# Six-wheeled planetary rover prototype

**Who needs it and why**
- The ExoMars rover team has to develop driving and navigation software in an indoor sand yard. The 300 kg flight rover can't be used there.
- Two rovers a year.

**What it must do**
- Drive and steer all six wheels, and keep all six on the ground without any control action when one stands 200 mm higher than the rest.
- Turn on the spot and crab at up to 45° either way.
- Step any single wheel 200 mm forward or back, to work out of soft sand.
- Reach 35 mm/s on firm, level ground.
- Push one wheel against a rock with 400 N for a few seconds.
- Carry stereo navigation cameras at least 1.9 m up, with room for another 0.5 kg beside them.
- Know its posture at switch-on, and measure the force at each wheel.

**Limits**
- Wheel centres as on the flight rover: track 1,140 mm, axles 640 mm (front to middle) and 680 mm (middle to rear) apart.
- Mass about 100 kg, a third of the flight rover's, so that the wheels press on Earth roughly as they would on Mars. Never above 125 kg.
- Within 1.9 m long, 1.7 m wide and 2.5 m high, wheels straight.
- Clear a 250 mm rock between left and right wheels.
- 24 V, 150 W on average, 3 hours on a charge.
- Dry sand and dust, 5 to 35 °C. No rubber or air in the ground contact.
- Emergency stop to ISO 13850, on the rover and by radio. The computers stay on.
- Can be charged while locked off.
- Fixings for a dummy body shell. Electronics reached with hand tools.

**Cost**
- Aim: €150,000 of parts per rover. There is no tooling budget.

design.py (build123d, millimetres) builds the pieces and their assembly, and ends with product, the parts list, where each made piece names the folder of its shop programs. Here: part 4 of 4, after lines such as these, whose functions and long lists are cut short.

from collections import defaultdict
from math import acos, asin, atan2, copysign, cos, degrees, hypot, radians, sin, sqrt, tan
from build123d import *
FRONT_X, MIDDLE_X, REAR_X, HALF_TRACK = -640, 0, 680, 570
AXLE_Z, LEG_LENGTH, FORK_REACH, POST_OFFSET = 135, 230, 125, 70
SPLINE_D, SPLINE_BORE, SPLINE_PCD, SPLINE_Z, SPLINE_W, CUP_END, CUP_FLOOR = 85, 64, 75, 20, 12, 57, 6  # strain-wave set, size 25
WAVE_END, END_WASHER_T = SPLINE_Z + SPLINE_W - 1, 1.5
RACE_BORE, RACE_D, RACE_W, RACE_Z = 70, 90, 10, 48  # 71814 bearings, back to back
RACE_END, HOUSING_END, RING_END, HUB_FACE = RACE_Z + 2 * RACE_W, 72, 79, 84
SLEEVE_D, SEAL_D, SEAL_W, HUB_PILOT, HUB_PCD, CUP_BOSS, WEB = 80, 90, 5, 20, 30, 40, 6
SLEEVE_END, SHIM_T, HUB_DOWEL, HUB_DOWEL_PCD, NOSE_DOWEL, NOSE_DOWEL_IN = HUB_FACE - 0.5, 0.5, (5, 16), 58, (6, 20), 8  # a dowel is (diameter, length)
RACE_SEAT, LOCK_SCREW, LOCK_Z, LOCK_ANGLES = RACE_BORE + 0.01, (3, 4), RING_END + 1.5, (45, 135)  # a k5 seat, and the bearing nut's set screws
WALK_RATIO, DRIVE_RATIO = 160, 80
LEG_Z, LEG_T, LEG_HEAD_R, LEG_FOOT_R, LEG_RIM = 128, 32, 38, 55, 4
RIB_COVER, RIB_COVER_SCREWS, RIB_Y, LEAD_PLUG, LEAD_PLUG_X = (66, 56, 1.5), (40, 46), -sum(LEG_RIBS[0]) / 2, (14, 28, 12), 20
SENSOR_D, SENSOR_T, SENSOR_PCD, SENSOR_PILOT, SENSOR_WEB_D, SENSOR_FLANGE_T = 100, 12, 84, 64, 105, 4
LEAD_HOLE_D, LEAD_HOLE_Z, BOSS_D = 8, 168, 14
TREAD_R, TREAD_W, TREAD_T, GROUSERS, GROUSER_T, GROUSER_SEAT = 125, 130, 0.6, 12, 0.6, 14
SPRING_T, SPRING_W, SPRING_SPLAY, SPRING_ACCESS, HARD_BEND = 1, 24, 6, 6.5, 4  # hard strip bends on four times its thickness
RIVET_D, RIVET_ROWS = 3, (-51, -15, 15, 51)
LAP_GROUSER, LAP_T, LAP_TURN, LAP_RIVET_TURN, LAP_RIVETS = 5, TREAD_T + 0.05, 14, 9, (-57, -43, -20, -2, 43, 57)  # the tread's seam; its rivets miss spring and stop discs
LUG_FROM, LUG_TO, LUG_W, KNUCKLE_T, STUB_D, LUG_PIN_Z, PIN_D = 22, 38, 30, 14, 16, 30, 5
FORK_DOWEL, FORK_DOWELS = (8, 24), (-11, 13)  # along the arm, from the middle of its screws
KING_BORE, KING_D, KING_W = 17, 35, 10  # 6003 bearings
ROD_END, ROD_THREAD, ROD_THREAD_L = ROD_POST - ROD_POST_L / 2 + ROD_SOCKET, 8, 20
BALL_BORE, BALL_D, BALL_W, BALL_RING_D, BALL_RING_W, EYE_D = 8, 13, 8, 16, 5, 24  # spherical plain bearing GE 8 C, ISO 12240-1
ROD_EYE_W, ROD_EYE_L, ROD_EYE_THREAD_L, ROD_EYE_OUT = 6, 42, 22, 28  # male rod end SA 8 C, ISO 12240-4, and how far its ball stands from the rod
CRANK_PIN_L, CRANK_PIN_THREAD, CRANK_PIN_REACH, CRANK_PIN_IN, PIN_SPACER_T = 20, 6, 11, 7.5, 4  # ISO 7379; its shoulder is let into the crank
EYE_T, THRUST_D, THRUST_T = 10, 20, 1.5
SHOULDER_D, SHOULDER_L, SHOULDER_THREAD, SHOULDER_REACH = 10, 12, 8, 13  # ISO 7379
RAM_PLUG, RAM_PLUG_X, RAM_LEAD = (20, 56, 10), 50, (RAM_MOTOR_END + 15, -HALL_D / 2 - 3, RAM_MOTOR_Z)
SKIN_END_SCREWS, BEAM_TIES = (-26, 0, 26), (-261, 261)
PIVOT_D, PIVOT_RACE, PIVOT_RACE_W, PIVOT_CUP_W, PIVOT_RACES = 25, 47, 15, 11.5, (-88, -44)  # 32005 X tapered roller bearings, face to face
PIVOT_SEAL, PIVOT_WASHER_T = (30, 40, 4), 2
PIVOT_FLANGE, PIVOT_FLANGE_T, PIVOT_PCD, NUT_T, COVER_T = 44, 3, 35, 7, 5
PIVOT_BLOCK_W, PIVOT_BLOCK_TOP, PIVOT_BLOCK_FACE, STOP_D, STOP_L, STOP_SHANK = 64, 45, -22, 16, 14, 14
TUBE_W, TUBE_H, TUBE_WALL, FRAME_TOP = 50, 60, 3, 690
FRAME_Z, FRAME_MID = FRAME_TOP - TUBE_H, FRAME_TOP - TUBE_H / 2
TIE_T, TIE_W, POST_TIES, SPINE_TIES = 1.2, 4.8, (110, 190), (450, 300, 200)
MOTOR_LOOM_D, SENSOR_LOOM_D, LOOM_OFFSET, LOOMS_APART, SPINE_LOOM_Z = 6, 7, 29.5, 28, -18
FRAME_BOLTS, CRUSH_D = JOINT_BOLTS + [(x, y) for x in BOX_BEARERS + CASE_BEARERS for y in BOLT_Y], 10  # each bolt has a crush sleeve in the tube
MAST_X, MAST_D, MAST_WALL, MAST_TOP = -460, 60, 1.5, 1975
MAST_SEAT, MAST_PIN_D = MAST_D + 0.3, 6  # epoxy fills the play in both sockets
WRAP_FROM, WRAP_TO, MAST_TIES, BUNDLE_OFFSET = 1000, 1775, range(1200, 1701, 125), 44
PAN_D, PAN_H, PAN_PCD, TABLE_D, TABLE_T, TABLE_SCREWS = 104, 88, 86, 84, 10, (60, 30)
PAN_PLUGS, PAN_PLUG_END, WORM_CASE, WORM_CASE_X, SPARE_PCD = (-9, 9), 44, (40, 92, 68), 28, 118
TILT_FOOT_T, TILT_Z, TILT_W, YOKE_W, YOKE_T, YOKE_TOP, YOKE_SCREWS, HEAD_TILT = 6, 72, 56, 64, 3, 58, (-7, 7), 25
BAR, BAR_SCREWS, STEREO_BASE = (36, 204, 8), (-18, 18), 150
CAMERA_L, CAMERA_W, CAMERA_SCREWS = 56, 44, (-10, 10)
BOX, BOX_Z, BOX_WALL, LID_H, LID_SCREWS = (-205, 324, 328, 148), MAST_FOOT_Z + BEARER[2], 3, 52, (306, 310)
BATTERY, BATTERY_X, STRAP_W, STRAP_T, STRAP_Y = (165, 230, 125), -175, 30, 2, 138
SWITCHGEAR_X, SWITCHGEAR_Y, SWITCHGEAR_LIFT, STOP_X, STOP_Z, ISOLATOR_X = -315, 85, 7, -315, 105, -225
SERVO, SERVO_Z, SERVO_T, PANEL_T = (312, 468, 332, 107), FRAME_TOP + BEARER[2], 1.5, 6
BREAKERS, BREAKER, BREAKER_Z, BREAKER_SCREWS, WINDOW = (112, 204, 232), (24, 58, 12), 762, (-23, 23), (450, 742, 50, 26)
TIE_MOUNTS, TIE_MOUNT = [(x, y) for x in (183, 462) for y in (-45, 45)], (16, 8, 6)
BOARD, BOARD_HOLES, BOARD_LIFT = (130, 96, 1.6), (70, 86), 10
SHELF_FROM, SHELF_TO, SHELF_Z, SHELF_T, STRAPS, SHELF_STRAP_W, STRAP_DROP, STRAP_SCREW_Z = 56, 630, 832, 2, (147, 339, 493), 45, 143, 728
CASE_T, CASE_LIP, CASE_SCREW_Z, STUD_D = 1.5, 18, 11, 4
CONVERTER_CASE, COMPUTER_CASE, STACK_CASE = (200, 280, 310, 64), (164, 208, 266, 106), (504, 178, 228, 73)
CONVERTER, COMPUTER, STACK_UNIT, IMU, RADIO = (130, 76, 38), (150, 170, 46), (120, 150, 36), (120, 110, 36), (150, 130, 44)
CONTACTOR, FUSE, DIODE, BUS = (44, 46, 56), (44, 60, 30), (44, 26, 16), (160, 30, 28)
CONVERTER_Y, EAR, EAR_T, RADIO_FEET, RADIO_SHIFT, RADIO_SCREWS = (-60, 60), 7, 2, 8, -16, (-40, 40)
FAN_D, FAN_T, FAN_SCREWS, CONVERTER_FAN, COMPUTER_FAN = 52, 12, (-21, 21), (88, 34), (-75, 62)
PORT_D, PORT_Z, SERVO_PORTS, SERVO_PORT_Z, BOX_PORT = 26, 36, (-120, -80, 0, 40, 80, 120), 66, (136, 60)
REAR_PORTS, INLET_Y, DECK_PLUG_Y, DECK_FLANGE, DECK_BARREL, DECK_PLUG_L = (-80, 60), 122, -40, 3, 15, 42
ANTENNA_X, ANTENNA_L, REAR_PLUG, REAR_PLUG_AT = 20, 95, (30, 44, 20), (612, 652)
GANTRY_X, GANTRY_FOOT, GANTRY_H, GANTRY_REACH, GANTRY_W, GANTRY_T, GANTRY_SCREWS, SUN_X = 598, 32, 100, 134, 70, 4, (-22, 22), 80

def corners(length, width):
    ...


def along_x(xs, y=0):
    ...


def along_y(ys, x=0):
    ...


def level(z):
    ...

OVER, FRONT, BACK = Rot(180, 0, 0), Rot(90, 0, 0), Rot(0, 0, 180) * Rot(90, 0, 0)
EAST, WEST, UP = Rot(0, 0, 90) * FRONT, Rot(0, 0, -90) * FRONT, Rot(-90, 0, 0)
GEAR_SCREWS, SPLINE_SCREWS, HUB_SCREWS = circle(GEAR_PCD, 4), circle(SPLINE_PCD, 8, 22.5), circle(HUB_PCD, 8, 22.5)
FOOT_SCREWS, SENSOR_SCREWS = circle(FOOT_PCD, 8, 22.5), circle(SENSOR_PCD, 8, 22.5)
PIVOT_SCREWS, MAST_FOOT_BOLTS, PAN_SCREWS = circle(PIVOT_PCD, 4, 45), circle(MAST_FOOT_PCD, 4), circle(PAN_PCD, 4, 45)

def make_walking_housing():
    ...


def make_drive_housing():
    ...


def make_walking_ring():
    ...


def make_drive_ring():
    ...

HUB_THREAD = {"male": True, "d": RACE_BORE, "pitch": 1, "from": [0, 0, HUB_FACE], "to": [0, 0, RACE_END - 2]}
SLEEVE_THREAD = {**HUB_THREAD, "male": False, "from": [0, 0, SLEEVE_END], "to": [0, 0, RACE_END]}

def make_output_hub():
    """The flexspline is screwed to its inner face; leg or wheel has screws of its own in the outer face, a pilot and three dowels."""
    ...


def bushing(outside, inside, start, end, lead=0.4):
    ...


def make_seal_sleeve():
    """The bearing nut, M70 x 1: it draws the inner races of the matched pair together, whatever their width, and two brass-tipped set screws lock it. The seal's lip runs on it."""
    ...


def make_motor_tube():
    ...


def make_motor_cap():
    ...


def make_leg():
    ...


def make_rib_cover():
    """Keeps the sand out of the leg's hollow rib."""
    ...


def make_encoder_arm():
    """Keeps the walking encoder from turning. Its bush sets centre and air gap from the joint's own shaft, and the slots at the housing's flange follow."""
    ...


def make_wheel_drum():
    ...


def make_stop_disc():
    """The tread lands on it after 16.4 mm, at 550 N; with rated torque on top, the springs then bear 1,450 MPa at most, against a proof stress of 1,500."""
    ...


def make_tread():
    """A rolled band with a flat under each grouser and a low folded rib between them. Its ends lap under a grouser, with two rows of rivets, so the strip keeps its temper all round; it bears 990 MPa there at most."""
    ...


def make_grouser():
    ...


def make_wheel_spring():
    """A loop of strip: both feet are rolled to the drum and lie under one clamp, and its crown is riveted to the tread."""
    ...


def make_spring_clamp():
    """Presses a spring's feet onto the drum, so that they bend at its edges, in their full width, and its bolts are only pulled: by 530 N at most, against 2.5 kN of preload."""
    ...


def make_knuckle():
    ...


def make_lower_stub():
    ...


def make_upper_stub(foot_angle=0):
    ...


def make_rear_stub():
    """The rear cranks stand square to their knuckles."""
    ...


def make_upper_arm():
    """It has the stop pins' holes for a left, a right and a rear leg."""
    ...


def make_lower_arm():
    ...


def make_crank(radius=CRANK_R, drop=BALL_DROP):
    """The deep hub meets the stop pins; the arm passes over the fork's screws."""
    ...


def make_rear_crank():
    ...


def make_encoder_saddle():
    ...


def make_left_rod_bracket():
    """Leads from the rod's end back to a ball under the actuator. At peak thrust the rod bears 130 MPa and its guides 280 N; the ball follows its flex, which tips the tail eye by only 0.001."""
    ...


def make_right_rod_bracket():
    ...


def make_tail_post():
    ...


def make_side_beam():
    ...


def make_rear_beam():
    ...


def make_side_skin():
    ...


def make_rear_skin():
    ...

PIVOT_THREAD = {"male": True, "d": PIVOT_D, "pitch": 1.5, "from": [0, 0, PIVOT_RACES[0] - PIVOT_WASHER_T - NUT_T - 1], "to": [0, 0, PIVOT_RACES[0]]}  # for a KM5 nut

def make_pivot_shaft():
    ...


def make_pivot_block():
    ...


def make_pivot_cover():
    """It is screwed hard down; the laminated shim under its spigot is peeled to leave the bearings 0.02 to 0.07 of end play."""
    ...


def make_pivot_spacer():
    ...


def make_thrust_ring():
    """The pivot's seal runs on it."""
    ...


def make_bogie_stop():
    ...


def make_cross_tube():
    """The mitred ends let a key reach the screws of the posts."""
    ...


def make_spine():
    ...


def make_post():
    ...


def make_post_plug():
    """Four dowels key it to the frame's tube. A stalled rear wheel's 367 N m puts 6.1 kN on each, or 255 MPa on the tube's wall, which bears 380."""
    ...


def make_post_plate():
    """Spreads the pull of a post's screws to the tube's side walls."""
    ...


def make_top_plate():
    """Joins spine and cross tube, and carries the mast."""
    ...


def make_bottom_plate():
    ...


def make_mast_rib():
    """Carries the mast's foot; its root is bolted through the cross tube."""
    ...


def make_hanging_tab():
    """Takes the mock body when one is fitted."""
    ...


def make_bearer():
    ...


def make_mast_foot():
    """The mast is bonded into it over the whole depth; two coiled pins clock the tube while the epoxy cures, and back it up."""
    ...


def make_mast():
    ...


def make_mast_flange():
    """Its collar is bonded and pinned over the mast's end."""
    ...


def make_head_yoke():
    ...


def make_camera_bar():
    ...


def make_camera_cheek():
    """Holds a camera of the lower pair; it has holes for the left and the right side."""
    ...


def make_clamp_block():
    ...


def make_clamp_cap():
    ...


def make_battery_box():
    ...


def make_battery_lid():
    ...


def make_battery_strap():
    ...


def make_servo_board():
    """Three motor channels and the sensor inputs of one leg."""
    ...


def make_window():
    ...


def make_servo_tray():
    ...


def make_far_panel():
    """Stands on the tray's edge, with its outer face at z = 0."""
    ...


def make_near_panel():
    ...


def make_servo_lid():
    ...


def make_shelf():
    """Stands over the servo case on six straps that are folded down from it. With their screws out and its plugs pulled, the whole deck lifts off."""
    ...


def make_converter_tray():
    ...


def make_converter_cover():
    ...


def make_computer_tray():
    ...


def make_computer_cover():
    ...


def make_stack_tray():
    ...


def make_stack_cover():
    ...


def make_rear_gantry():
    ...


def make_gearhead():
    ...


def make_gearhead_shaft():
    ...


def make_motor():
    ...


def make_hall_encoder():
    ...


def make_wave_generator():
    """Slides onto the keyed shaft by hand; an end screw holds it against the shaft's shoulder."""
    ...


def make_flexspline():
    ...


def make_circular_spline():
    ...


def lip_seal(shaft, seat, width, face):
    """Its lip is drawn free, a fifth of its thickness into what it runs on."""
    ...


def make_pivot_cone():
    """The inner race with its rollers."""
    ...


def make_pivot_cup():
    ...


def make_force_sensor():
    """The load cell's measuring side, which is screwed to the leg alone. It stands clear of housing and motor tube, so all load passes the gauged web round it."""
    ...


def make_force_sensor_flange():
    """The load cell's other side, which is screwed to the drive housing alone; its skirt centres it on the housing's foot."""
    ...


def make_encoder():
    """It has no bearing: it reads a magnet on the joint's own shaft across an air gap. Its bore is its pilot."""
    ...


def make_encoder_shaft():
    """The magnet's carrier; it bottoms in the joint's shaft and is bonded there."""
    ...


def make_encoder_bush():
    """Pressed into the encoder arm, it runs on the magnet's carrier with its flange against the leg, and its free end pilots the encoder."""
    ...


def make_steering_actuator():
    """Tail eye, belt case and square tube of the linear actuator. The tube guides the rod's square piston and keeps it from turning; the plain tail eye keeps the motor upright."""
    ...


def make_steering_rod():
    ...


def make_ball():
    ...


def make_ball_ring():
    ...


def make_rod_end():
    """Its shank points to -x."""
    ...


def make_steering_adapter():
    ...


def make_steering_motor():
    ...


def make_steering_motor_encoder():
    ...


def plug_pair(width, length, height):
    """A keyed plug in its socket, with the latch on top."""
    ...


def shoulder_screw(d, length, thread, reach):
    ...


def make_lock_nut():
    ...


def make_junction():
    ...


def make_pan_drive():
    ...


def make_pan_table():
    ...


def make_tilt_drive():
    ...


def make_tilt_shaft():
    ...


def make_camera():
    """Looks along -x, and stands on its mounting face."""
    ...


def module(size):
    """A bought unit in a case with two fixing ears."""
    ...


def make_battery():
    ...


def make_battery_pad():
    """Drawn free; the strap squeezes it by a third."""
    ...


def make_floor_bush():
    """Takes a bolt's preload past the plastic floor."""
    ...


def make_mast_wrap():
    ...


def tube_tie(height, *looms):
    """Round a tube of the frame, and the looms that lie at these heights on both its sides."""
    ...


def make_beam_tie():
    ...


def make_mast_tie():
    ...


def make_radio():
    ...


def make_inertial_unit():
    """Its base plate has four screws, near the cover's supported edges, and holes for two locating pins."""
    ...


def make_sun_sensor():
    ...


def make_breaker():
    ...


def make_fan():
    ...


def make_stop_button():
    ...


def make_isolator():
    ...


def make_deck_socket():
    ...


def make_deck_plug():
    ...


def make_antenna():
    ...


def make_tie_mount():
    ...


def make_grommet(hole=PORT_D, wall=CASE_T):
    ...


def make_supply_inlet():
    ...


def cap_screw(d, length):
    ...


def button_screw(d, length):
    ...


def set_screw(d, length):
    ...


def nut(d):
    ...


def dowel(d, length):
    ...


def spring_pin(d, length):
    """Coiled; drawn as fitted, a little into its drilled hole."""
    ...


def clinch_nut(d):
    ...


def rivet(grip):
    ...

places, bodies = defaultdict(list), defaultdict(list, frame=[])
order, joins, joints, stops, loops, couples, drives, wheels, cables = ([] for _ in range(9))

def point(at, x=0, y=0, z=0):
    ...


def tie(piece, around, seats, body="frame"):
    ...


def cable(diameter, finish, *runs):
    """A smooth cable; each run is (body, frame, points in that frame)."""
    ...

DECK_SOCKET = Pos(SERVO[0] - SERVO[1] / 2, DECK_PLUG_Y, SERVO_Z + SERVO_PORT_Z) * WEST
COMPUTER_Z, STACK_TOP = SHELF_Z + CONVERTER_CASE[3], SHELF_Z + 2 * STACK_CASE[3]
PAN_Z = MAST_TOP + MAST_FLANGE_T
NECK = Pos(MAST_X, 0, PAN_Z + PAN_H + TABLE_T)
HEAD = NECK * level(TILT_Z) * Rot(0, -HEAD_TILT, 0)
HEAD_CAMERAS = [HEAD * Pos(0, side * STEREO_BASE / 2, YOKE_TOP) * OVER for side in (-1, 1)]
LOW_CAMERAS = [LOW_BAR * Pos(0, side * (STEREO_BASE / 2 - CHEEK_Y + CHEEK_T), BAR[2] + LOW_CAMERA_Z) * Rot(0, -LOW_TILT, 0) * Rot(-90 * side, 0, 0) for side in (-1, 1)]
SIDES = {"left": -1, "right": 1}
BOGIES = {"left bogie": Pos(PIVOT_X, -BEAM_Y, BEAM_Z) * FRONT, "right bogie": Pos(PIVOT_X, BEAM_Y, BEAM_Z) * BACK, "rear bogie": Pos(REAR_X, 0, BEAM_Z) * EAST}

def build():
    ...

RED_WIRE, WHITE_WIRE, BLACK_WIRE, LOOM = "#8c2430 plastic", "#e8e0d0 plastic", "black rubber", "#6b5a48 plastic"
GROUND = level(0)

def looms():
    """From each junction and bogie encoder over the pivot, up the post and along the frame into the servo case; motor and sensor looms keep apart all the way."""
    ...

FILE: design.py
def deck_wiring():
    def run(diameter, finish, *points):
        cable(diameter, finish, ("frame", GROUND, points))
    port_z, bus_top, floor = SERVO_Z + SERVO_PORT_Z, SERVO_Z + SERVO_T + BUS[2], BOX_Z + BOX_WALL + SWITCHGEAR_LIFT
    low, high, upper = SHELF_Z + PORT_Z, COMPUTER_Z + PORT_Z, SHELF_Z + STACK_CASE[3] + PORT_Z
    x, y = SWITCHGEAR_X, SWITCHGEAR_Y
    switch_y, switch_z = BOX[2] / 2 - 24, BOX_Z + STOP_Z
    poles, fuse_top, bus_end = BATTERY_X - BATTERY[0] / 2, floor + FUSE[2], SERVO[0] - BUS[0] / 2

    def across(port, y, z):
        """From the battery box's port to one of the servo case's, so far off their middles."""
        return [(a, b + y, port_z + z) for a, b in ((-230, BOX_PORT[0]), (-80, BOX_PORT[0]), (-25, BOX_PORT[0]), (16 + y, (BOX_PORT[0] + port) / 2), (56, port), (110, port))]
    run(6, RED_WIRE, (poles, 20, 785), (poles - 20, 20, 784), (x + 14, 20, 765), (x + 12, 20, fuse_top))
    run(6, RED_WIRE, (x - 12, 20, fuse_top), (x - 12, 22, 775), (-305, 62, 808), (-284, 108, switch_z), (-262, switch_y - 3, switch_z), (ISOLATOR_X - PORT_D / 2, switch_y, switch_z))
    for apart, *rest in ((4, (-250, 116, 872), (-290, 98, 845), (x + 12, y + 10, 795), (x + 12, y + 10, floor + CONTACTOR[2])), (-4, (-248, 90, 868), (-300, 15, 845), (x - 12, 0, 778), (x - 12, 0, fuse_top))):
        run(6, RED_WIRE, (ISOLATOR_X, switch_y + apart, switch_z + PORT_D / 2), (ISOLATOR_X - 2, switch_y + apart - 2, 845), *rest)  # to the contactor, and to the logic fuse
    run(4, RED_WIRE, (STOP_X, BOX[2] / 2 - 35, BOX_Z + STOP_Z), (x, 108, 809), (x, y, 788), (x, y, floor + CONTACTOR[2]))
    run(6, RED_WIRE, (x + CONTACTOR[0] / 2, y + 16, 745), (-276, 116, 748), *across(0, -3.5, -4), (200, -8, 718), (bus_end, -8, 716))
    run(6, BLACK_WIRE, (poles, 84, 790), (poles - 20, 91, 789), (poles - 30, 112, 784), (poles - 20, 135, 774), (poles + 2, 142, 766), *across(0, 3.5, -4), (200, 0, 718), (bus_end, 0, 716))
    logic_feed = [(x + FUSE[0] / 2, 0, 735), (-274, 14, 736), (-270, 70, 758), (-264, 120, 766)]
    stop_loop = [(STOP_X + 11, switch_y, switch_z), (-280, 141, 802)]
    for finish, apart, source in ((RED_WIRE, -5, logic_feed), (BLACK_WIRE, 5, stop_loop)):
        run(4, finish, *source, *across(SERVO_PORTS[3], apart, 4), (200, 11, 726 + apart), (bus_end, 11, 720 + apart))
    run(4, RED_WIRE, (x + DIODE[0] / 2, -y, 726), (-274, 12 - y, 732), (-266, -20, 752), (-264, 70, 768), (-261, 122, 773), *across(SERVO_PORTS[3], 0, 6), (220, 45, 794), (330, 52, 796), (440, 66, 794),
        (505, INLET_Y - 4, port_z + 6), (530, INLET_Y, port_z + 4))  # the inlet's plus, to the diode
    run(4, RED_WIRE, (x, DIODE[1] / 2 - y, 725), (x, -FUSE[1] / 2, 725))
    run(6, RED_WIRE, (x + 12, -20, fuse_top), (x + 10, -15, 764), (x + 6, 2, 772), (x + 3, 19, 764), (x + 2, 24, fuse_top))  # from the charging fuse to the main fuse
    (x, z), y, half = REAR_PLUG_AT, (TUBE_W + REAR_PLUG[2]) / 2, REAR_PLUG[1] / 2
    perch = GANTRY_X + SUN_X
    run(3, BLACK_WIRE, (510, RADIO[1] / 2, 1044), (510, 105, 1036), (515, 124, 960), (565, 126, 840), (605, 70, 780), (x + 2, y, z + half + 18), (x + 2, y, z + half))  # radio stop
    run(3, BLACK_WIRE, (perch, 0, SHELF_Z + GANTRY_H), (perch, 0, 905), (655, 30, 810), (x + 8, y, z + half + 25), (x + 8, y, z + half))
    run(5, BLACK_WIRE, (x, y, z - half), (x - 6, y + 3, z - half - 16), (588, 48, 610), (574, 54, 630), (574, 54, 700), (582, 52, 748),
        (556, REAR_PORTS[1] - 6, port_z - 2), (520, REAR_PORTS[1] - 6, port_z - 2), (400, 12, 780), (360, 0, 752), (360, 0, bus_top))
    slack = [(-60, 40, 615), (-89, 40, 575), (-55, 40, 522), (9, 40, 503), (83, 40, 532), (142, 42, 614)]
    run(7, BLACK_WIRE, (ANTENNA_X, 7, FRAME_Z - 6), (ANTENNA_X - 8, 32, FRAME_Z - 7), *slack, (220, 46, 672), (490, 110, 676), (564, 158, 712), (556, 158, 825),
        (500, 130, 960), (490, 108, 1036), (490, RADIO[1] / 2, 1044))  # antenna lead; it unplugs at the radio
    run(4, BLACK_WIRE, (530, INLET_Y, port_z - 4), (505, INLET_Y - 4, port_z - 4), (450, 10, 760), (415, 0, 720), (SERVO[0] + BUS[0] / 2, 0, 718))  # the inlet's minus, to the return
    for k, x in enumerate(BREAKERS):
        run(4, RED_WIRE, (x, -SERVO[2] / 2, BREAKER_Z - 2.5), (x, -140, BREAKER_Z - 2.5), (x + 10, -90, 776), (262 + 10 * k, -22, 776), (264 + 10 * k, 0, 752), (264 + 10 * k, 0, bus_top))
    run(10, LOOM, point(DECK_SOCKET, z=-16), point(DECK_SOCKET, z=-45), (200, -20, 778), (238, -6, 756), (240, -6, bus_top))
    for y in CONVERTER_Y:
        plug = [point(DECK_SOCKET, -y / 15, -3, DECK_PLUG_L + z) for z in (0, 12)]
        run(5, RED_WIRE, *plug, (0, y / 15 - 25, 815), (36, y / 15, low - 3), (78, y / 15, low - 3), (112, y / 2, 858), (135, y * 0.6, 856))
    for y, finish, *rest in (  # 12 V to the computers, the radio and the inertial unit
        (-4, RED_WIRE, (400, -4, low), (425, -4, low - 2), (444, -4, 858)),
        (4, "#2f7d4f plastic", (378, -50, 905), (398, 0, upper), (425, 0, upper - 2), (444, 0, 931)),
        (0, BLACK_WIRE, (376, 20, 900), (340, 0, high), (285, 0, high), (258, 0, high), (239, 0, 928)),
        (-6, "#c8742c plastic", (385, -70, 910), (380, -85, 990), (390, -45, 1040), (413, -40, 1044)),
        (6, WHITE_WIRE, (390, -40, 910), (385, -55, 975), (415, -32, 998), (444, -30, 998)),
    ):
        run(4, finish, (265, copysign(36, y), 856), (290, copysign(30, y), 858), (322, y, low), (356, y, low), *rest)
    for y, z, *rest in (  # data from the navigation computer to the other two, the radio and the inertial unit
        (-5, -4, (350, -8, 900), (396, 0, low - 6), (425, 0, low - 6), (444, 0, 852)),
        (5, -4, (350, 8, 936), (398, 6, upper + 2), (425, 6, upper), (444, 8, 931)),
        (-5, 4, (360, -12, 965), (385, -20, 1035), (413, -20, 1044)),
        (5, 4, (360, 12, 955), (405, 20, 996), (444, 20, 998)),
    ):
        run(4, BLACK_WIRE, (239, 2 * y, 928 + z), (258, y, high + z), (290, y, high + z), *rest)
    run(4, WHITE_WIRE, (444, 6, 860), (425, 5, low + 2), (400, 5, low + 4), (322, 0, low + 6), (280, 0, 880), (120, 0, 880), (78, 0, low + 6), (36, 0, low + 6), (9, -25, 815),
        *[point(DECK_SOCKET, 0, 4, DECK_PLUG_L + z) for z in (10, 0)])  # RS-485
    fan_x, fan_z = CONVERTER_CASE[0] + CONVERTER_FAN[0], SHELF_Z + CONVERTER_FAN[1]
    for finish, apart in ((RED_WIRE, -2), (BLACK_WIRE, 2)):
        run(2, finish, (fan_x, -CONVERTER_CASE[2] / 2, fan_z + apart), (fan_x, -135, fan_z + apart), (282, -88, 858 + apart), (265, -84, 856 + apart))
        y = COMPUTER_FAN[0] + apart
        run(2, finish, (60, y, COMPUTER_Z + COMPUTER_FAN[1]), (72, y, 956), (80, y + 6, 934), (89, y + 6, 930))


def mast_loom():
    """Six cables, laid in three rows of two: round the battery box, under the frame and up the mast. Only the cameras' four pass the computer's grommet."""
    port = [(89, 0, 932), (72, 0, 932), (38, 0, 932), (5, -80, 900)]
    trunk = [(-24, -186, 856), (-85, -198, 836), (-112, -198, 783), (-86, -198, 716), (-10, -185, 664), (14, -130, 630), (-44, -75, 612),
             (-216, -62, 598), (-330, -62, 590), (-392, -100, 625), (-400, -118, 705), (-396, -70, 790), (-398, -15, 870), (-378, 0, 935)]
    climb = [(-376, 0, 1000), (-408, 0, 1100), *[(MAST_X + BUNDLE_OFFSET, 0, z) for z in MAST_TIES], (-408, 0, 1750), (-370, 0, 1775), (-295, 0, 1765), (-248, 0, 1800), (-256, 0, 1875)]
    spots, middle_row, pitch = [Vector(p) for p in port + trunk + climb], [0.5] * len(port) + [1] * len(trunk) + [1.5] * len(climb), 8.6

    def lay(row, side):
        across, points = Vector(0, 1), []
        for before, p, after, middle in zip(spots[:1] + spots, spots, spots[1:] + spots[-1:], middle_row):
            way = (after - before).normalized()
            across = (across - way * across.dot(way)).normalized()
            points.append(p + (across * side / 2 + way.cross(across) * (row - middle)) * pitch)
        return points
    plug, port_z = [(CAMERA_L / 2 + x, 0, CAMERA_W / 2) for x in (42, 18)], SERVO_Z + SERVO_PORT_Z + 5
    axes = [[("frame", Pos(MAST_X + PAN_D / 2, PAN_PLUGS[0], PAN_Z + 30), [(110, 0, -50), (PAN_PLUG_END + 18, 0, 0), (PAN_PLUG_END, 0, 0)])], [("frame", GROUND, [(-320, 0, 2050)]), ("neck", NECK, [(60, 0, 30), (24, 0, 30)])]]
    for side, low, high, drive in zip((-1, 1), LOW_CAMERAS, HEAD_CAMERAS, axes):
        y = 22 * side
        cable(8, BLACK_WIRE, ("frame", GROUND, [*lay(0, side)[:-len(climb)], (-350, y, 980), (-305, 2 * y, 1015), (-305, 3 * y, 1060)]), ("frame", low, plug))
        cable(8, BLACK_WIRE, ("frame", GROUND, [*lay(1, side), (-300, y, 2020)]), ("neck", NECK, [(150, 2 * y, 110)]), ("head", high, plug))
        y = side * pitch / 2
        feed = [(340, y, SERVO_Z + SERVO_T + BUS[2]), (338, y, 760), (295, y, 792), (110, y, port_z), (56, y, port_z), (5, y, 776), (y - 22, -25, 815), (y - 20, -100, 872)]
        cable(8, BLACK_WIRE, ("frame", GROUND, feed + lay(2, side)[len(port):]), *drive)


def wiring():
    looms()
    deck_wiring()
    mast_loom()
    for k, at in enumerate(BOGIES.values(), 1):
        tie("Post tie", f"Post-{k}", [at * Pos(0, y, -POST_OFFSET) * UP for y in POST_TIES])
    tie("Spine tie", "Spine-1", [Pos(x, 0, FRAME_MID) * EAST for x in SPINE_TIES])
    for k, label in enumerate(SIDES, 1):
        name = label + " bogie"
        tie("Beam tie", f"Side beam-{k}", [BOGIES[name] * Pos(x, 0) * EAST for x in BEAM_TIES], name)
    tie("Mast tie", "Mast wrap-1", [Pos(MAST_X, 0, z) for z in MAST_TIES])


# ---------------------------------------------------------------- parts list

def made(material, finish, *names):
    return {name: {"folder": name.lower().replace(" ", "_"), "material": material, "finish": finish} for name in names}


def bought(name, finish, grams, material="steel", **more):
    return {"bought": name, "finish": finish, "material": material, "grams": grams, **more}


def tapped(face, points, d, depth, male=False):
    pitch = {3: 0.5, 4: 0.7, 5: 0.8, 6: 1, 8: 1.25}.get(d, 1.5)
    return [{"male": male, "d": d, "pitch": pitch, "from": point(face, *p), "to": point(face, *p, -depth)} for p in points]


def gearing(kind, first, second):
    motor = f"brushed DC gear motor 24 V 60 W, 42 mm, {first}:1, with Hall encoder and detent brake"
    reducer = f"strain wave reducer set, size 25, {second}:1"
    return {
        kind + " gearhead": bought(motor, "stainless steel", 380, threads=tapped(level(0), GEAR_SCREWS, 4, 10)),
        kind + " gearhead shaft": bought(motor, "steel", 40, threads=tapped(level(WAVE_END - 1), CENTRE, 4, 11)),
        kind + " motor": bought(motor, "black paint", 300),
        kind + " motor encoder": bought(motor, "white plastic", 25, "PA6"),
        kind + " wave generator": bought(reducer, "steel", 130),
        kind + " flexspline": bought(reducer, "steel", 100),
        kind + " circular spline": bought(reducer, "steel", 190),
    }


ALUMINIUM, HARD_ALUMINIUM, SHEET, GOLD, CENTRE = "aluminium 6061-T6", "aluminium 7075-T6", "aluminium 5052-H32", "#c2a670 anodised aluminium", [(0, 0)]
WHITE, BLACK, BLUE, DARK = "white paint", "black paint", "#2878b8 anodised aluminium", "#1e1f22 anodised aluminium"
RAM = "electric linear actuator 24 V 40 W, 200 mm stroke, 1250 N, self-locking, guided and non-rotating, with Hall encoder and two adjustable limit switches"
ENCODER, CELL = "bearingless magnetic absolute encoder 12 bit 5 V, RS-485", "ring load cell with two flanges, six components, 2 kN and 200 N m, 5 V, RS-485"
PAN, TILT = (f"{kind} actuator 24 V 5 N m with worm gear, driver and encoder" for kind in ("pan", "tilt"))
RACE, ROLLERS = "angular contact ball bearing 71814, 70 x 90 x 10", "tapered roller bearing 32005 X, 25 x 47 x 15"
BALL, ROD_EYE = "PTFE-lined spherical plain bearing GE 8 C, 8 x 16 x 8", "PTFE-lined rod end bearing SA 8 C, male M8"
RIVET_GRIPS = {"Grouser rivet": GROUSER_T + TREAD_T, "Spring rivet": GROUSER_T + TREAD_T + SPRING_T, "Lap rivet": 2 * LAP_T,
               "Grouser lap rivet": GROUSER_T + LAP_T + TREAD_T, "Spring lap rivet": GROUSER_T + LAP_T + TREAD_T + SPRING_T}
PIECES = {
    **made(ALUMINIUM, GOLD, "Cross tube", "Spine", "Post", "Post plug", "Bottom plate", "Mast rib", "Hanging tab", "Bearer", "Pivot block", "Pivot cover",
           "Side beam", "Rear beam", "Side skin", "Rear skin", "Encoder saddle", "Motor tube", "Walking ring", "Drive ring"),
    **made(HARD_ALUMINIUM, GOLD, "Walking housing", "Drive housing", "Output hub", "Leg", "Knuckle", "Upper arm", "Lower arm", "Crank", "Rear crank",
           "Left rod bracket", "Right rod bracket", "Tail post", "Top plate", "Post plate", "Wheel drum"),
    **made(ALUMINIUM, "aluminium", "Stop disc", "Spring clamp", "Clamp block", "Clamp cap", "Camera bar"),
    **made(HARD_ALUMINIUM, "#55524c anodised aluminium", "Seal sleeve", "Bogie stop"),
    **made("stainless steel 303", "stainless steel", "Pivot spacer", "Thrust ring"),
    **made("alloy steel 42CrMo4", "nickel", "Pivot shaft", "Upper stub", "Rear stub", "Lower stub"),  # bar bought quenched and tempered, yield 750 MPa
    **made("stainless spring steel 301", "stainless steel", "Wheel spring", "Tread", "Grouser"),  # EN 10151 +C1700, proof stress about 1,500 MPa
    **made(ALUMINIUM, DARK, "Mast foot", "Mast flange"),
    **made(ALUMINIUM, "#3a3d40 anodised aluminium", "Mast"),
    **made(ALUMINIUM, WHITE, "Near panel", "Far panel"),
    **made(SHEET, GOLD, "Encoder arm", "Rib cover", "Servo tray", "Rear gantry"),
    **made(SHEET, "aluminium", "Shelf", "Servo lid", "Camera cheek", "Battery strap"),
    **made(SHEET, WHITE, "Converter tray", "Converter cover", "Computer tray", "Stack tray"),
    **made(SHEET, BLACK, "Computer cover", "Stack cover", "Head yoke"),
    **made("PA12", "white plastic", "Battery box"),
    **made("PA12", "#6e665e plastic", "Battery lid"),
    **made("acrylic", "#8a6a40 plastic", "Window"),
    **made("FR4", "green plastic", "Servo board"),
    "Head bar": {"folder": "camera_bar", "material": ALUMINIUM, "finish": DARK},
    **gearing("Walking", 156, WALK_RATIO),
    **gearing("Drive", 26, DRIVE_RATIO),
    "Steering actuator": bought(RAM, BLACK, 480, "aluminium"),
    "Steering rod": bought(RAM, "stainless steel", 170, threads=tapped(Pos(ROD_END, 0) * EAST, CENTRE, ROD_THREAD, ROD_THREAD_L)),
    "Steering adapter": bought(RAM, "aluminium", 25, "aluminium"),
    "Steering motor": bought(RAM, BLACK, 330),
    "Steering motor encoder": bought(RAM, "white plastic", 20, "PA6"),
    "Steering plug": bought(RAM, "white plastic", 8, "PA6"),
    "Encoder": bought(ENCODER, "black plastic", 80, "PC"),
    "Encoder shaft": bought(ENCODER, "stainless steel", 4),
    "Force sensor": bought(CELL, DARK, 150, "aluminium", threads=tapped(level(LEG_Z), SENSOR_SCREWS, 5, SENSOR_T - 1)),
    "Force sensor flange": bought(CELL, GOLD, 48, "aluminium"),
    "Output inner race": bought(RACE, "steel", 55),
    "Output outer race": bought(RACE, "steel", 75),
    "King inner race": {"bought": "BEARING 6003"},
    "King outer race": {"bought": "BEARING 6003"},
    "Pivot inner race": bought(ROLLERS, "steel", 77),
    "Pivot outer race": bought(ROLLERS, "steel", 35),
    "Pivot seal": bought("steel-backed NBR lip seal 30 x 40 x 4", "black rubber", 4, "rubber NBR"),
    "Pivot shim": bought("laminated shim ring 41 x 47 x 1, peeled to fit", "stainless steel", 1.6),
    "Pivot washer": bought("hardened support washer 25 x 31 x 2", "steel", 4),
    "Set screw": bought("brass-tipped set screw M3 x 4", "stainless steel", 0.2, threads=tapped(level(LOCK_SCREW[1]), CENTRE, LOCK_SCREW[0], LOCK_SCREW[1] - 0.5, True)),
    "Lip seal": bought("steel-backed NBR lip seal 80 x 90 x 5", "black rubber", 12, "rubber NBR"),
    "Motor cap": bought("ribbed push-on cap for 52 mm tube", "#e6d00a plastic", 7, "LDPE"),
    "Race shim": bought("laminated shim ring 85 x 90 x 1, peeled to fit", "stainless steel", 2.5),
    "End washer": bought("washer 4.3 x 16 x 1.5", "zinc steel", 2.2),
    "Thrust washer": bought("bronze thrust washer 10 x 20 x 1.5", "bronze", 2.5, "sintered bronze"),
    "Encoder bush": bought("flanged sintered bronze bush 6 x 10 x 10", "bronze", 4.4, "sintered bronze"),
    "Crank ball": bought(BALL, "steel", 4),
    "Crank ball ring": bought(BALL, "steel", 3),
    "Rod end": bought(ROD_EYE, "zinc steel", 27, threads=tapped(Pos(-ROD_EYE_L, 0) * WEST, CENTRE, ROD_THREAD, ROD_EYE_THREAD_L, True)),
    "Rod end ball": bought(ROD_EYE, "steel", 4),
    "Pin spacer": bought("spacer ring 8 x 11 x 4", "stainless steel", 1.4),
    "Crank pin": bought("shoulder screw ISO 7379, 8 x 20, M6, class 12.9", "steel", 15, threads=tapped(level(0), CENTRE, CRANK_PIN_THREAD, CRANK_PIN_REACH, True)),
    "Shoulder screw": bought("shoulder screw ISO 7379, 10 x 12, M8, class 12.9", "steel", 22, threads=tapped(level(0), CENTRE, SHOULDER_THREAD, SHOULDER_REACH, True)),
    "Lock nut": bought("self-locking shaft nut KM5, M25 x 1.5", "steel", 28, threads=tapped(level(NUT_T), CENTRE, PIVOT_D, NUT_T)),
    "Junction": bought("connector block with keyed sockets, 6 motor ways and 16 screened sensor ways", "#cdbf98 plastic", 35, "PA6"),
    "Lead plug": bought("keyed plug and socket, 6 ways, 5 A", "white plastic", 5, "PA6"),
    "Rear plug": bought("keyed plug and socket, 6 ways, sealed", "#1f4f9e plastic", 18, "PA6"),
    "Deck socket": bought("keyed circular panel socket, 7 ways, 10 A", "black plastic", 22, "PA6",
                          threads=tapped(level(0), CENTRE, PORT_D, 14, True) + tapped(level(DECK_BARREL), CENTRE, PORT_D, DECK_BARREL - DECK_FLANGE, True)),
    "Deck plug": bought("keyed circular plug, 7 ways, 10 A", "black plastic", 20, "PA6", threads=tapped(level(DECK_FLANGE) * OVER, CENTRE, PORT_D, DECK_BARREL + 2 - DECK_FLANGE)),
    "Antenna": bought("stub antenna 868 MHz for the radio stop, with M4 stud", "black plastic", 15, "ABS", threads=tapped(level(0), CENTRE, 4, 6, True)),
    "Pan drive": bought(PAN, BLUE, 800, "aluminium", threads=tapped(OVER, PAN_SCREWS, 5, 12)),
    "Pan table": bought(PAN, BLUE, 150, "aluminium", threads=tapped(level(PAN_H + TABLE_T), corners(*TABLE_SCREWS), 4, 8)),
    "Tilt drive": bought(TILT, BLUE, 450, "aluminium"),
    "Tilt shaft": bought(TILT, DARK, 80, "aluminium", threads=[t for face in (FRONT, BACK) for t in tapped(face * level(YOKE_W / 2), along_x(YOKE_SCREWS), 4, 10)]),
    "Camera": bought("machine vision camera 12 V 3 W with lens", BLACK, 190, "aluminium", threads=tapped(OVER, along_x(CAMERA_SCREWS), 4, 9)),
    "Battery": bought("LiFePO4 battery pack 25.6 V 20 Ah, 50 A, with protection and thermistor", "#30486a plastic", 4900, "ABS"),
    "Contactor": bought("DC contactor 24 V 60 A", "black plastic", 190, "PA6"),
    "Main fuse": bought("fuse block with three separate fuses, 40 A, 15 A and 10 A", "black plastic", 90, "PA6"),
    "Charge diode": bought("ideal diode module 40 V 20 A", "aluminium", 30, "aluminium"),
    "Stop button": bought("latching emergency stop switch, 22 mm", "red plastic", 50, "PA6", threads=tapped(level(0), CENTRE, 22, 14, True)),
    "Stop button nut": bought("panel nut M22 x 1.5", "black plastic", 3, "PA6", threads=tapped(level(5), CENTRE, 22, 5)),
    "Isolator": bought("battery isolator switch 48 V 100 A, lockable", "red plastic", 75, "PA6", threads=tapped(level(0), CENTRE, PORT_D, 14, True)),
    "Panel nut": bought("panel nut M26 x 1.5", "black plastic", 3, "PA6", threads=tapped(level(5), CENTRE, PORT_D, 5)),
    "Supply inlet": bought("charging and bench supply connector 30 V 10 A with cap", "black plastic", 70, "PA6", threads=tapped(level(0), CENTRE, PORT_D, 14, True)),
    "Supply inlet nut": bought("panel nut M26 x 1.5", "black plastic", 3, "PA6", threads=tapped(level(5), CENTRE, PORT_D, 5)),
    "Breaker": bought("guarded circuit breaker switch 28 V 15 A", "#c8202a plastic", 30, "PA6"),
    "Bus block": bought("terminal block 24 V 60 A with motor, logic and return sections, 5 A fuse and RS-485 hub", "grey plastic", 140, "PA6"),
    "Converter": bought("DC converter 24 V to 12 V 100 W", "aluminium", 380, "aluminium"),
    "Navigation computer": bought("embedded computer module 12 V 35 W with heat sink", "aluminium", 700, "aluminium"),
    "Locomotion computer": bought("PC/104 computer module 12 V 10 W with RS-485", "aluminium", 320, "aluminium"),
    "Camera computer": bought("stereo vision computer module 12 V 10 W", "aluminium", 320, "aluminium"),
    "Inertial unit": bought("inertial measurement unit 12 V 3 W", "aluminium", 450, "aluminium", threads=tapped(level(IMU[2]), along_y(RADIO_SCREWS, RADIO_SHIFT), 4, 9)),
    "Radio": bought("wireless router with radio stop receiver 12 V 6 W", "black plastic", 300, "ABS"),
    "Sun sensor": bought("upward camera sensor 24 V with RS-485", "aluminium", 60, "aluminium", threads=tapped(OVER, along_x(CAMERA_SCREWS), 4, 9)),
    "Fan": bought("fan 12 V 1 W with dust guard, 52 mm", "black plastic", 22, "ABS"),
    "Grommet": bought("cable grommet for a 26 mm hole in 1.5 mm sheet", "black rubber", 2, "rubber"),
    "Box grommet": bought("cable grommet for a 26 mm hole in a 3 mm wall", "black rubber", 2, "rubber"),
    "Lead grommet": bought("cable grommet for an 8 mm hole", "black rubber", 0.4, "rubber"),
    "Frame sleeve": bought("spacer sleeve 10 x 6.4 x 57", "aluminium", 7, "aluminium"),
    "Tab sleeve": bought("spacer sleeve 10 x 6.4 x 47", "aluminium", 6, "aluminium"),
    "Floor bush": bought("flanged compression limiter 10 x 6.4 x 3", "zinc steel", 3),
    "Battery pad": bought("self-adhesive foam tape 3 mm", "black rubber", 3, "foam"),
    "Post tie": bought("cable tie 4.8 x 300", "black plastic", 1.5, "PA6", flexible=True),
    "Spine tie": bought("cable tie 4.8 x 300", "black plastic", 1.5, "PA6", flexible=True),
    "Mast tie": bought("cable tie 4.8 x 370", "black plastic", 2, "PA6", flexible=True),
    "Beam tie": bought("cable tie 4.8 x 360", "white plastic", 2, "PA6", flexible=True),
    "Tie mount": bought("cable tie mount, tapped M3", "aluminium", 2, "aluminium", threads=tapped(level(TIE_MOUNT[2]), CENTRE, 3, TIE_MOUNT[2])),
    "Spring pin 5x24": bought("heavy coiled spring pin ISO 8748, 5 x 24", "steel", 2.8),
    "Spring pin 5x30": bought("heavy coiled spring pin ISO 8748, 5 x 30", "steel", 3.5),
    "Spring pin 6x65": bought("heavy coiled spring pin ISO 8748, 6 x 65", "steel", 11),
    "Spring pin 6x70": bought("heavy coiled spring pin ISO 8748, 6 x 70", "steel", 12),
    "Dowel 5x16": bought("hardened dowel pin ISO 8734, 5 m6 x 16", "steel", 2.5),
    "Dowel 6x20": bought("hardened dowel pin ISO 8734, 6 m6 x 20", "steel", 4.4),
    "Dowel 8x24": bought("hardened dowel pin ISO 8734, 8 m6 x 24", "steel", 9.4),
    "Locating pin": bought("self-clinching pilot pin 4 x 6", "stainless steel", 0.6),
    "Mast wrap": bought("adhesive-lined PVC shrink sleeve", "black plastic", 150, "PVC"),
    "Standoff": {"bought": f"STANDOFF M3x{BOARD_LIFT}"},
    "Stud": {"bought": "STUD M4x10", "finish": "zinc steel"},
    "Clinch nut M3": {"bought": "CLINCH M3", "finish": "zinc steel"},
    "Clinch nut M4": {"bought": "CLINCH M4", "finish": "zinc steel"},
    **{name: {"bought": f"RIVET {RIVET_D}x{grip:g}", "finish": "stainless steel"} for name, grip in RIVET_GRIPS.items()},
}
PIECES["Pivot shaft"]["threads"], PIECES["Output hub"]["threads"], PIECES["Seal sleeve"]["threads"] = [PIVOT_THREAD], [HUB_THREAD], [SLEEVE_THREAD]
# Cap screws are class 12.9 and button screws 10.9, zinc-flake coated. Nuts have nylon inserts; screws in tapped holes take threadlocker, which also seals them.
STANDARDS = {"Screw": "ISO4762", "Button screw": "ISO7380", "Tapping screw": "TAPPING", "Nut": "ISO10511", "Thin nut": "ISO4035"}

def show():
    legs = {f"{end} {label}": (x, side) for end, x in (("front", FRONT_X), ("middle", MIDDLE_X), ("rear", REAR_X)) for label, side in SIDES.items()}
    straight = {name + " steer": 0 for name in legs}
    return [
        {"move": {"pan": 90, "tilt": 30}, "seconds": 0.7},
        {"move": {"pan": -80, "tilt": -20}, "seconds": 1},
        {"move": {"roll": 400, "pan": 0, "tilt": 0}, "seconds": 1.5},
        {"move": {name + " steer": 40 for name in legs}, "seconds": 0.8},
        {"move": {name + " steer": round(-side * degrees(atan2(x, HALF_TRACK))) for name, (x, side) in legs.items()}, "seconds": 1},
        {"move": straight, "seconds": 0.7},
        {"move": {name + " walk": side * 30 for name, (x, side) in legs.items()}, "seconds": 0.8},
        {"move": {"roll": 600, **{name + " walk": 0 for name in legs}}, "seconds": 1},
    ]


if __name__ == "__main__":
    build()

    def copies(name, shape):
        return [at * shape for at in places[name]]

    assembly = Compound(children=[
        *copies("Cross tube", make_cross_tube()),  # Cross tube
        *copies("Spine", make_spine()),  # Spine
        *copies("Frame sleeve", bushing(CRUSH_D, 6.4, TUBE_WALL - TUBE_H, 0, 0.3)),  # Frame sleeve
        *copies("Top plate", make_top_plate()),  # Top plate
        *copies("Bottom plate", make_bottom_plate()),  # Bottom plate
        *copies("Tab sleeve", bushing(CRUSH_D, 6.4, TUBE_WALL - TUBE_W, 0, 0.3)),  # Tab sleeve
        *copies("Hanging tab", make_hanging_tab()),  # Hanging tab
        *copies("Post", make_post()),  # Post
        *copies("Post plug", make_post_plug()),  # Post plug
        *copies("Pivot block", make_pivot_block()),  # Pivot block
        *copies("Post plate", make_post_plate()),  # Post plate
        *copies("Side beam", make_side_beam()),  # Side beam
        *copies("Side skin", make_side_skin()),  # Side skin
        *copies("Pivot shaft", make_pivot_shaft()),  # Pivot shaft
        *copies("Thrust ring", make_thrust_ring()),  # Thrust ring
        *copies("Bogie stop", make_bogie_stop()),  # Bogie stop
        *copies("Junction", make_junction()),  # Junction
        *copies("Tail post", make_tail_post()),  # Tail post
        *copies("Dowel 8x24", dowel(*FORK_DOWEL)),  # Dowel 8x24
        *copies("Lower arm", make_lower_arm()),  # Lower arm
        *copies("King inner race", bushing(22.8, KING_BORE, 0, KING_W, 0)),  # King inner race
        *copies("King outer race", bushing(KING_D, 22.9, 0, KING_W, 0)),  # King outer race
        *copies("Walking housing", make_walking_housing()),  # Walking housing
        *copies("Walking gearhead", make_gearhead()),  # Walking gearhead
        *copies("Walking gearhead shaft", make_gearhead_shaft()),  # Walking gearhead shaft
        *copies("Walking motor", make_motor()),  # Walking motor
        *copies("Walking motor encoder", make_hall_encoder()),  # Walking motor encoder
        *copies("Walking wave generator", make_wave_generator()),  # Walking wave generator
        *copies("End washer", bushing(16, 4.3, 0, END_WASHER_T, 0)),  # End washer
        *copies("Walking flexspline", make_flexspline()),  # Walking flexspline
        *copies("Walking circular spline", make_circular_spline()),  # Walking circular spline
        *copies("Output hub", make_output_hub()),  # Output hub
        *copies("Dowel 5x16", dowel(*HUB_DOWEL)),  # Dowel 5x16
        *copies("Output inner race", bushing(SLEEVE_D + 0.5, RACE_BORE, 0, RACE_W, 0)),  # Output inner race
        *copies("Output outer race", bushing(RACE_D, SLEEVE_D + 0.6, 0, RACE_W, 0)),  # Output outer race
        *copies("Race shim", bushing(RACE_D - 0.2, SPLINE_D, 0, SHIM_T, 0)),  # Race shim
        *copies("Walking ring", make_walking_ring()),  # Walking ring
        *copies("Lip seal", lip_seal(SLEEVE_D, SEAL_D, SEAL_W, RING_END)),  # Lip seal
        *copies("Seal sleeve", make_seal_sleeve()),  # Seal sleeve
        *copies("Set screw", set_screw(*LOCK_SCREW)),  # Set screw
        *copies("Drive housing", make_drive_housing()),  # Drive housing
        *copies("Drive gearhead", make_gearhead()),  # Drive gearhead
        *copies("Drive gearhead shaft", make_gearhead_shaft()),  # Drive gearhead shaft
        *copies("Drive motor", make_motor()),  # Drive motor
        *copies("Drive motor encoder", make_hall_encoder()),  # Drive motor encoder
        *copies("Drive wave generator", make_wave_generator()),  # Drive wave generator
        *copies("Drive flexspline", make_flexspline()),  # Drive flexspline
        *copies("Drive circular spline", make_circular_spline()),  # Drive circular spline
        *copies("Drive ring", make_drive_ring()),  # Drive ring
        *copies("Knuckle", make_knuckle()),  # Knuckle
        *copies("Dowel 6x20", dowel(*NOSE_DOWEL)),  # Dowel 6x20
        *copies("Upper stub", make_upper_stub()),  # Upper stub
        *copies("Lower stub", make_lower_stub()),  # Lower stub
        *copies("Spring pin 5x30", spring_pin(PIN_D, 30)),  # Spring pin 5x30
        *copies("Motor tube", make_motor_tube()),  # Motor tube
        *copies("Force sensor", make_force_sensor()),  # Force sensor
        *copies("Force sensor flange", make_force_sensor_flange()),  # Force sensor flange
        *copies("Leg", make_leg()),  # Leg
        *copies("Rib cover", make_rib_cover()),  # Rib cover
        *copies("Lead plug", plug_pair(*LEAD_PLUG)),  # Lead plug
        *copies("Lead grommet", make_grommet(LEAD_HOLE_D, 2.5)),  # Lead grommet
        *copies("Motor cap", make_motor_cap()),  # Motor cap
        *copies("Wheel drum", make_wheel_drum()),  # Wheel drum
        *copies("Stop disc", make_stop_disc()),  # Stop disc
        *copies("Wheel spring", make_wheel_spring()),  # Wheel spring
        *copies("Spring clamp", make_spring_clamp()),  # Spring clamp
        *copies("Tread", make_tread()),  # Tread
        *copies("Grouser", make_grouser()),  # Grouser
        *copies("Spring rivet", rivet(RIVET_GRIPS["Spring rivet"])),  # Spring rivet
        *copies("Grouser rivet", rivet(RIVET_GRIPS["Grouser rivet"])),  # Grouser rivet
        *copies("Lap rivet", rivet(RIVET_GRIPS["Lap rivet"])),  # Lap rivet
        *copies("Spring lap rivet", rivet(RIVET_GRIPS["Spring lap rivet"])),  # Spring lap rivet
        *copies("Grouser lap rivet", rivet(RIVET_GRIPS["Grouser lap rivet"])),  # Grouser lap rivet
        *copies("Encoder arm", make_encoder_arm()),  # Encoder arm
        *copies("Encoder bush", make_encoder_bush()),  # Encoder bush
        *copies("Encoder", make_encoder()),  # Encoder
        *copies("Encoder shaft", make_encoder_shaft()),  # Encoder shaft
        *copies("Upper arm", make_upper_arm()),  # Upper arm
        *copies("Crank", make_crank()),  # Crank
        *copies("Spring pin 5x24", spring_pin(PIN_D, 24)),  # Spring pin 5x24
        *copies("Encoder saddle", make_encoder_saddle()),  # Encoder saddle
        *copies("Steering actuator", make_steering_actuator()),  # Steering actuator
        *copies("Steering rod", make_steering_rod()),  # Steering rod
        *copies("Steering adapter", make_steering_adapter()),  # Steering adapter
        *copies("Steering motor", make_steering_motor()),  # Steering motor
        *copies("Steering motor encoder", make_steering_motor_encoder()),  # Steering motor encoder
        *copies("Steering plug", plug_pair(*RAM_PLUG)),  # Steering plug
        *copies("Left rod bracket", make_left_rod_bracket()),  # Left rod bracket
        *copies("Crank ball ring", make_ball_ring()),  # Crank ball ring
        *copies("Crank ball", make_ball()),  # Crank ball
        *copies("Pin spacer", bushing(BALL_BORE + 3, BALL_BORE + 0.1, 0, PIN_SPACER_T, 0.2)),  # Pin spacer
        *copies("Crank pin", shoulder_screw(BALL_BORE, CRANK_PIN_L, CRANK_PIN_THREAD, CRANK_PIN_REACH)),  # Crank pin
        *copies("Thrust washer", bushing(THRUST_D, SHOULDER_D + 0.1, 0, THRUST_T, 0)),  # Thrust washer
        *copies("Shoulder screw", shoulder_screw(SHOULDER_D, SHOULDER_L, SHOULDER_THREAD, SHOULDER_REACH)),  # Shoulder screw
        *copies("Right rod bracket", make_right_rod_bracket()),  # Right rod bracket
        *copies("Pivot inner race", make_pivot_cone()),  # Pivot inner race
        *copies("Pivot outer race", make_pivot_cup()),  # Pivot outer race
        *copies("Pivot seal", lip_seal(*PIVOT_SEAL, PIVOT_BLOCK_FACE)),  # Pivot seal
        *copies("Pivot spacer", make_pivot_spacer()),  # Pivot spacer
        *copies("Pivot washer", bushing(PIVOT_D + 6, PIVOT_D + 0.1, 0, PIVOT_WASHER_T, 0)),  # Pivot washer
        *copies("Lock nut", make_lock_nut()),  # Lock nut
        *copies("Pivot shim", bushing(PIVOT_RACE - 0.2, PIVOT_RACE - 6, 0, SHIM_T, 0)),  # Pivot shim
        *copies("Pivot cover", make_pivot_cover()),  # Pivot cover
        *copies("Rear beam", make_rear_beam()),  # Rear beam
        *copies("Rear skin", make_rear_skin()),  # Rear skin
        *copies("Rear stub", make_rear_stub()),  # Rear stub
        *copies("Rear crank", make_rear_crank()),  # Rear crank
        *copies("Rod end", make_rod_end()),  # Rod end
        *copies("Rod end ball", make_ball()),  # Rod end ball
        *copies("Bearer", make_bearer()),  # Bearer
        *copies("Battery box", make_battery_box()),  # Battery box
        *copies("Floor bush", make_floor_bush()),  # Floor bush
        *copies("Battery", make_battery()),  # Battery
        *copies("Battery strap", make_battery_strap()),  # Battery strap
        *copies("Battery pad", make_battery_pad()),  # Battery pad
        *copies("Contactor", module(CONTACTOR)),  # Contactor
        *copies("Main fuse", module(FUSE)),  # Main fuse
        *copies("Charge diode", module(DIODE)),  # Charge diode
        *copies("Stop button", make_stop_button()),  # Stop button
        *copies("Stop button nut", nut(22)),  # Stop button nut
        *copies("Isolator", make_isolator()),  # Isolator
        *copies("Panel nut", nut(PORT_D)),  # Panel nut
        *copies("Box grommet", make_grommet(PORT_D, BOX_WALL)),  # Box grommet
        *copies("Battery lid", make_battery_lid()),  # Battery lid
        *copies("Servo tray", make_servo_tray()),  # Servo tray
        *copies("Standoff", bushing(4.2, 3, 0, BOARD_LIFT, 0)),  # Standoff
        *copies("Near panel", make_near_panel()),  # Near panel
        *copies("Far panel", make_far_panel()),  # Far panel
        *copies("Breaker", make_breaker()),  # Breaker
        *copies("Window", make_window()),  # Window
        *copies("Tie mount", make_tie_mount()),  # Tie mount
        *copies("Bus block", module(BUS)),  # Bus block
        *copies("Servo board", make_servo_board()),  # Servo board
        *copies("Grommet", make_grommet()),  # Grommet
        *copies("Supply inlet", make_supply_inlet()),  # Supply inlet
        *copies("Supply inlet nut", nut(PORT_D)),  # Supply inlet nut
        *copies("Deck socket", make_deck_socket()),  # Deck socket
        *copies("Servo lid", make_servo_lid()),  # Servo lid
        *copies("Shelf", make_shelf()),  # Shelf
        *copies("Clinch nut M4", clinch_nut(4)),  # Clinch nut M4
        *copies("Clinch nut M3", clinch_nut(3)),  # Clinch nut M3
        *copies("Stud", bushing(STUD_D, 0, 0, 10, 0)),  # Stud
        *copies("Locating pin", bushing(STUD_D + 0.02, 0, 0, 6, 0.2)),  # Locating pin
        *copies("Rear gantry", make_rear_gantry()),  # Rear gantry
        *copies("Sun sensor", make_sun_sensor()),  # Sun sensor
        *copies("Converter tray", make_converter_tray()),  # Converter tray
        *copies("Converter", module(CONVERTER)),  # Converter
        *copies("Converter cover", make_converter_cover()),  # Converter cover
        *copies("Fan", make_fan()),  # Fan
        *copies("Computer tray", make_computer_tray()),  # Computer tray
        *copies("Navigation computer", module(COMPUTER)),  # Navigation computer
        *copies("Computer cover", make_computer_cover()),  # Computer cover
        *copies("Stack tray", make_stack_tray()),  # Stack tray
        *copies("Locomotion computer", module(STACK_UNIT)),  # Locomotion computer
        *copies("Stack cover", make_stack_cover()),  # Stack cover
        *copies("Camera computer", module(STACK_UNIT)),  # Camera computer
        *copies("Inertial unit", make_inertial_unit()),  # Inertial unit
        *copies("Radio", make_radio()),  # Radio
        *copies("Deck plug", make_deck_plug()),  # Deck plug
        *copies("Rear plug", plug_pair(*REAR_PLUG)),  # Rear plug
        *copies("Antenna", make_antenna()),  # Antenna
        *copies("Mast foot", make_mast_foot()),  # Mast foot
        *copies("Mast", make_mast()),  # Mast
        *copies("Spring pin 6x70", spring_pin(MAST_PIN_D, 70)),  # Spring pin 6x70
        *copies("Mast rib", make_mast_rib()),  # Mast rib
        *copies("Clamp block", make_clamp_block()),  # Clamp block
        *copies("Clamp cap", make_clamp_cap()),  # Clamp cap
        *copies("Camera bar", make_camera_bar()),  # Camera bar
        *copies("Camera cheek", make_camera_cheek()),  # Camera cheek
        *copies("Camera", make_camera()),  # Camera
        *copies("Mast wrap", make_mast_wrap()),  # Mast wrap
        *copies("Mast flange", make_mast_flange()),  # Mast flange
        *copies("Spring pin 6x65", spring_pin(MAST_PIN_D, 65)),  # Spring pin 6x65
        *copies("Pan drive", make_pan_drive()),  # Pan drive
        *copies("Pan table", make_pan_table()),  # Pan table
        *copies("Tilt drive", make_tilt_drive()),  # Tilt drive
        *copies("Tilt shaft", make_tilt_shaft()),  # Tilt shaft
        *copies("Head yoke", make_head_yoke()),  # Head yoke
        *copies("Head bar", make_camera_bar()),  # Head bar
        *copies("Post tie", tube_tie(TUBE_W, -LOOMS_APART / 2, LOOMS_APART / 2)),  # Post tie
        *copies("Spine tie", tube_tie(TUBE_H, SPINE_LOOM_Z)),  # Spine tie
        *copies("Beam tie", make_beam_tie()),  # Beam tie
        *copies("Mast tie", make_mast_tie()),  # Mast tie
        *copies("Button screw M3x6", button_screw(3, 6)),  # Button screw M3x6
        *copies("Button screw M3x8", button_screw(3, 8)),  # Button screw M3x8
        *copies("Button screw M3x10", button_screw(3, 10)),  # Button screw M3x10
        *copies("Button screw M3x12", button_screw(3, 12)),  # Button screw M3x12
        *copies("Button screw M4x10", button_screw(4, 10)),  # Button screw M4x10
        *copies("Button screw M4x12", button_screw(4, 12)),  # Button screw M4x12
        *copies("Button screw M4x8", button_screw(4, 8)),  # Button screw M4x8
        *copies("Button screw M6x16", button_screw(6, 16)),  # Button screw M6x16
        *copies("Button screw M6x60", button_screw(6, 60)),  # Button screw M6x60
        *copies("Button screw M8x20", button_screw(8, 20)),  # Button screw M8x20
        *copies("Nut M3", nut(3)),  # Nut M3
        *copies("Nut M4", nut(4)),  # Nut M4
        *copies("Nut M6", nut(6)),  # Nut M6
        *copies("Thin nut M8", nut(8)),  # Thin nut M8
        *copies("Screw M3x10", cap_screw(3, 10)),  # Screw M3x10
        *copies("Screw M3x12", cap_screw(3, 12)),  # Screw M3x12
        *copies("Screw M3x16", cap_screw(3, 16)),  # Screw M3x16
        *copies("Screw M3x25", cap_screw(3, 25)),  # Screw M3x25
        *copies("Screw M3x35", cap_screw(3, 35)),  # Screw M3x35
        *copies("Screw M3x50", cap_screw(3, 50)),  # Screw M3x50
        *copies("Screw M4x10", cap_screw(4, 10)),  # Screw M4x10
        *copies("Screw M4x12", cap_screw(4, 12)),  # Screw M4x12
        *copies("Screw M4x16", cap_screw(4, 16)),  # Screw M4x16
        *copies("Screw M4x20", cap_screw(4, 20)),  # Screw M4x20
        *copies("Screw M5x16", cap_screw(5, 16)),  # Screw M5x16
        *copies("Screw M5x25", cap_screw(5, 25)),  # Screw M5x25
        *copies("Screw M6x16", cap_screw(6, 16)),  # Screw M6x16
        *copies("Screw M6x25", cap_screw(6, 25)),  # Screw M6x25
        *copies("Screw M6x65", cap_screw(6, 65)),  # Screw M6x65
        *copies("Screw M6x80", cap_screw(6, 80)),  # Screw M6x80
        *copies("Screw M6x90", cap_screw(6, 90)),  # Screw M6x90
        *copies("Screw M6x95", cap_screw(6, 95)),  # Screw M6x95
        *copies("Tapping screw 2.9x16", button_screw(2.9, 16)),  # Tapping screw 2.9x16
        *copies("Tapping screw 3.5x13", button_screw(3.5, 13)),  # Tapping screw 3.5x13
        *copies("Tapping screw 3.5x9.5", button_screw(3.5, 9.5)),  # Tapping screw 3.5x9.5
    ])

    fasteners = {name: {"bought": f"{STANDARDS[kind]} {size}", "finish": "zinc steel"} for name in places for kind, _, size in [name.rpartition(" ")] if kind in STANDARDS}
    product = {
        "name": "ExoMars six-wheeled locomotion breadboard rover",
        "yearly": 2,
        "pieces": {**PIECES, **fasteners},
        "bodies": bodies,
        "joins": joins,
        "joints": joints,
        "stops": stops,
        "loops": loops,
        "couples": couples,
        "drives": drives,
        "rolls": {"along": [-1, 0, 0], "wheels": wheels},
        "tools": [{"on": "Head bar-1", "at": point(HEAD, 0, 0, YOKE_TOP + BAR[2]), "payload_kg": 0.5}],
        "cables": cables,
        "order": order,
        "show": show(),
        "spec": {"grams": 100000, "volts": 24, "watts": 150, "run_hours": 3},
    }
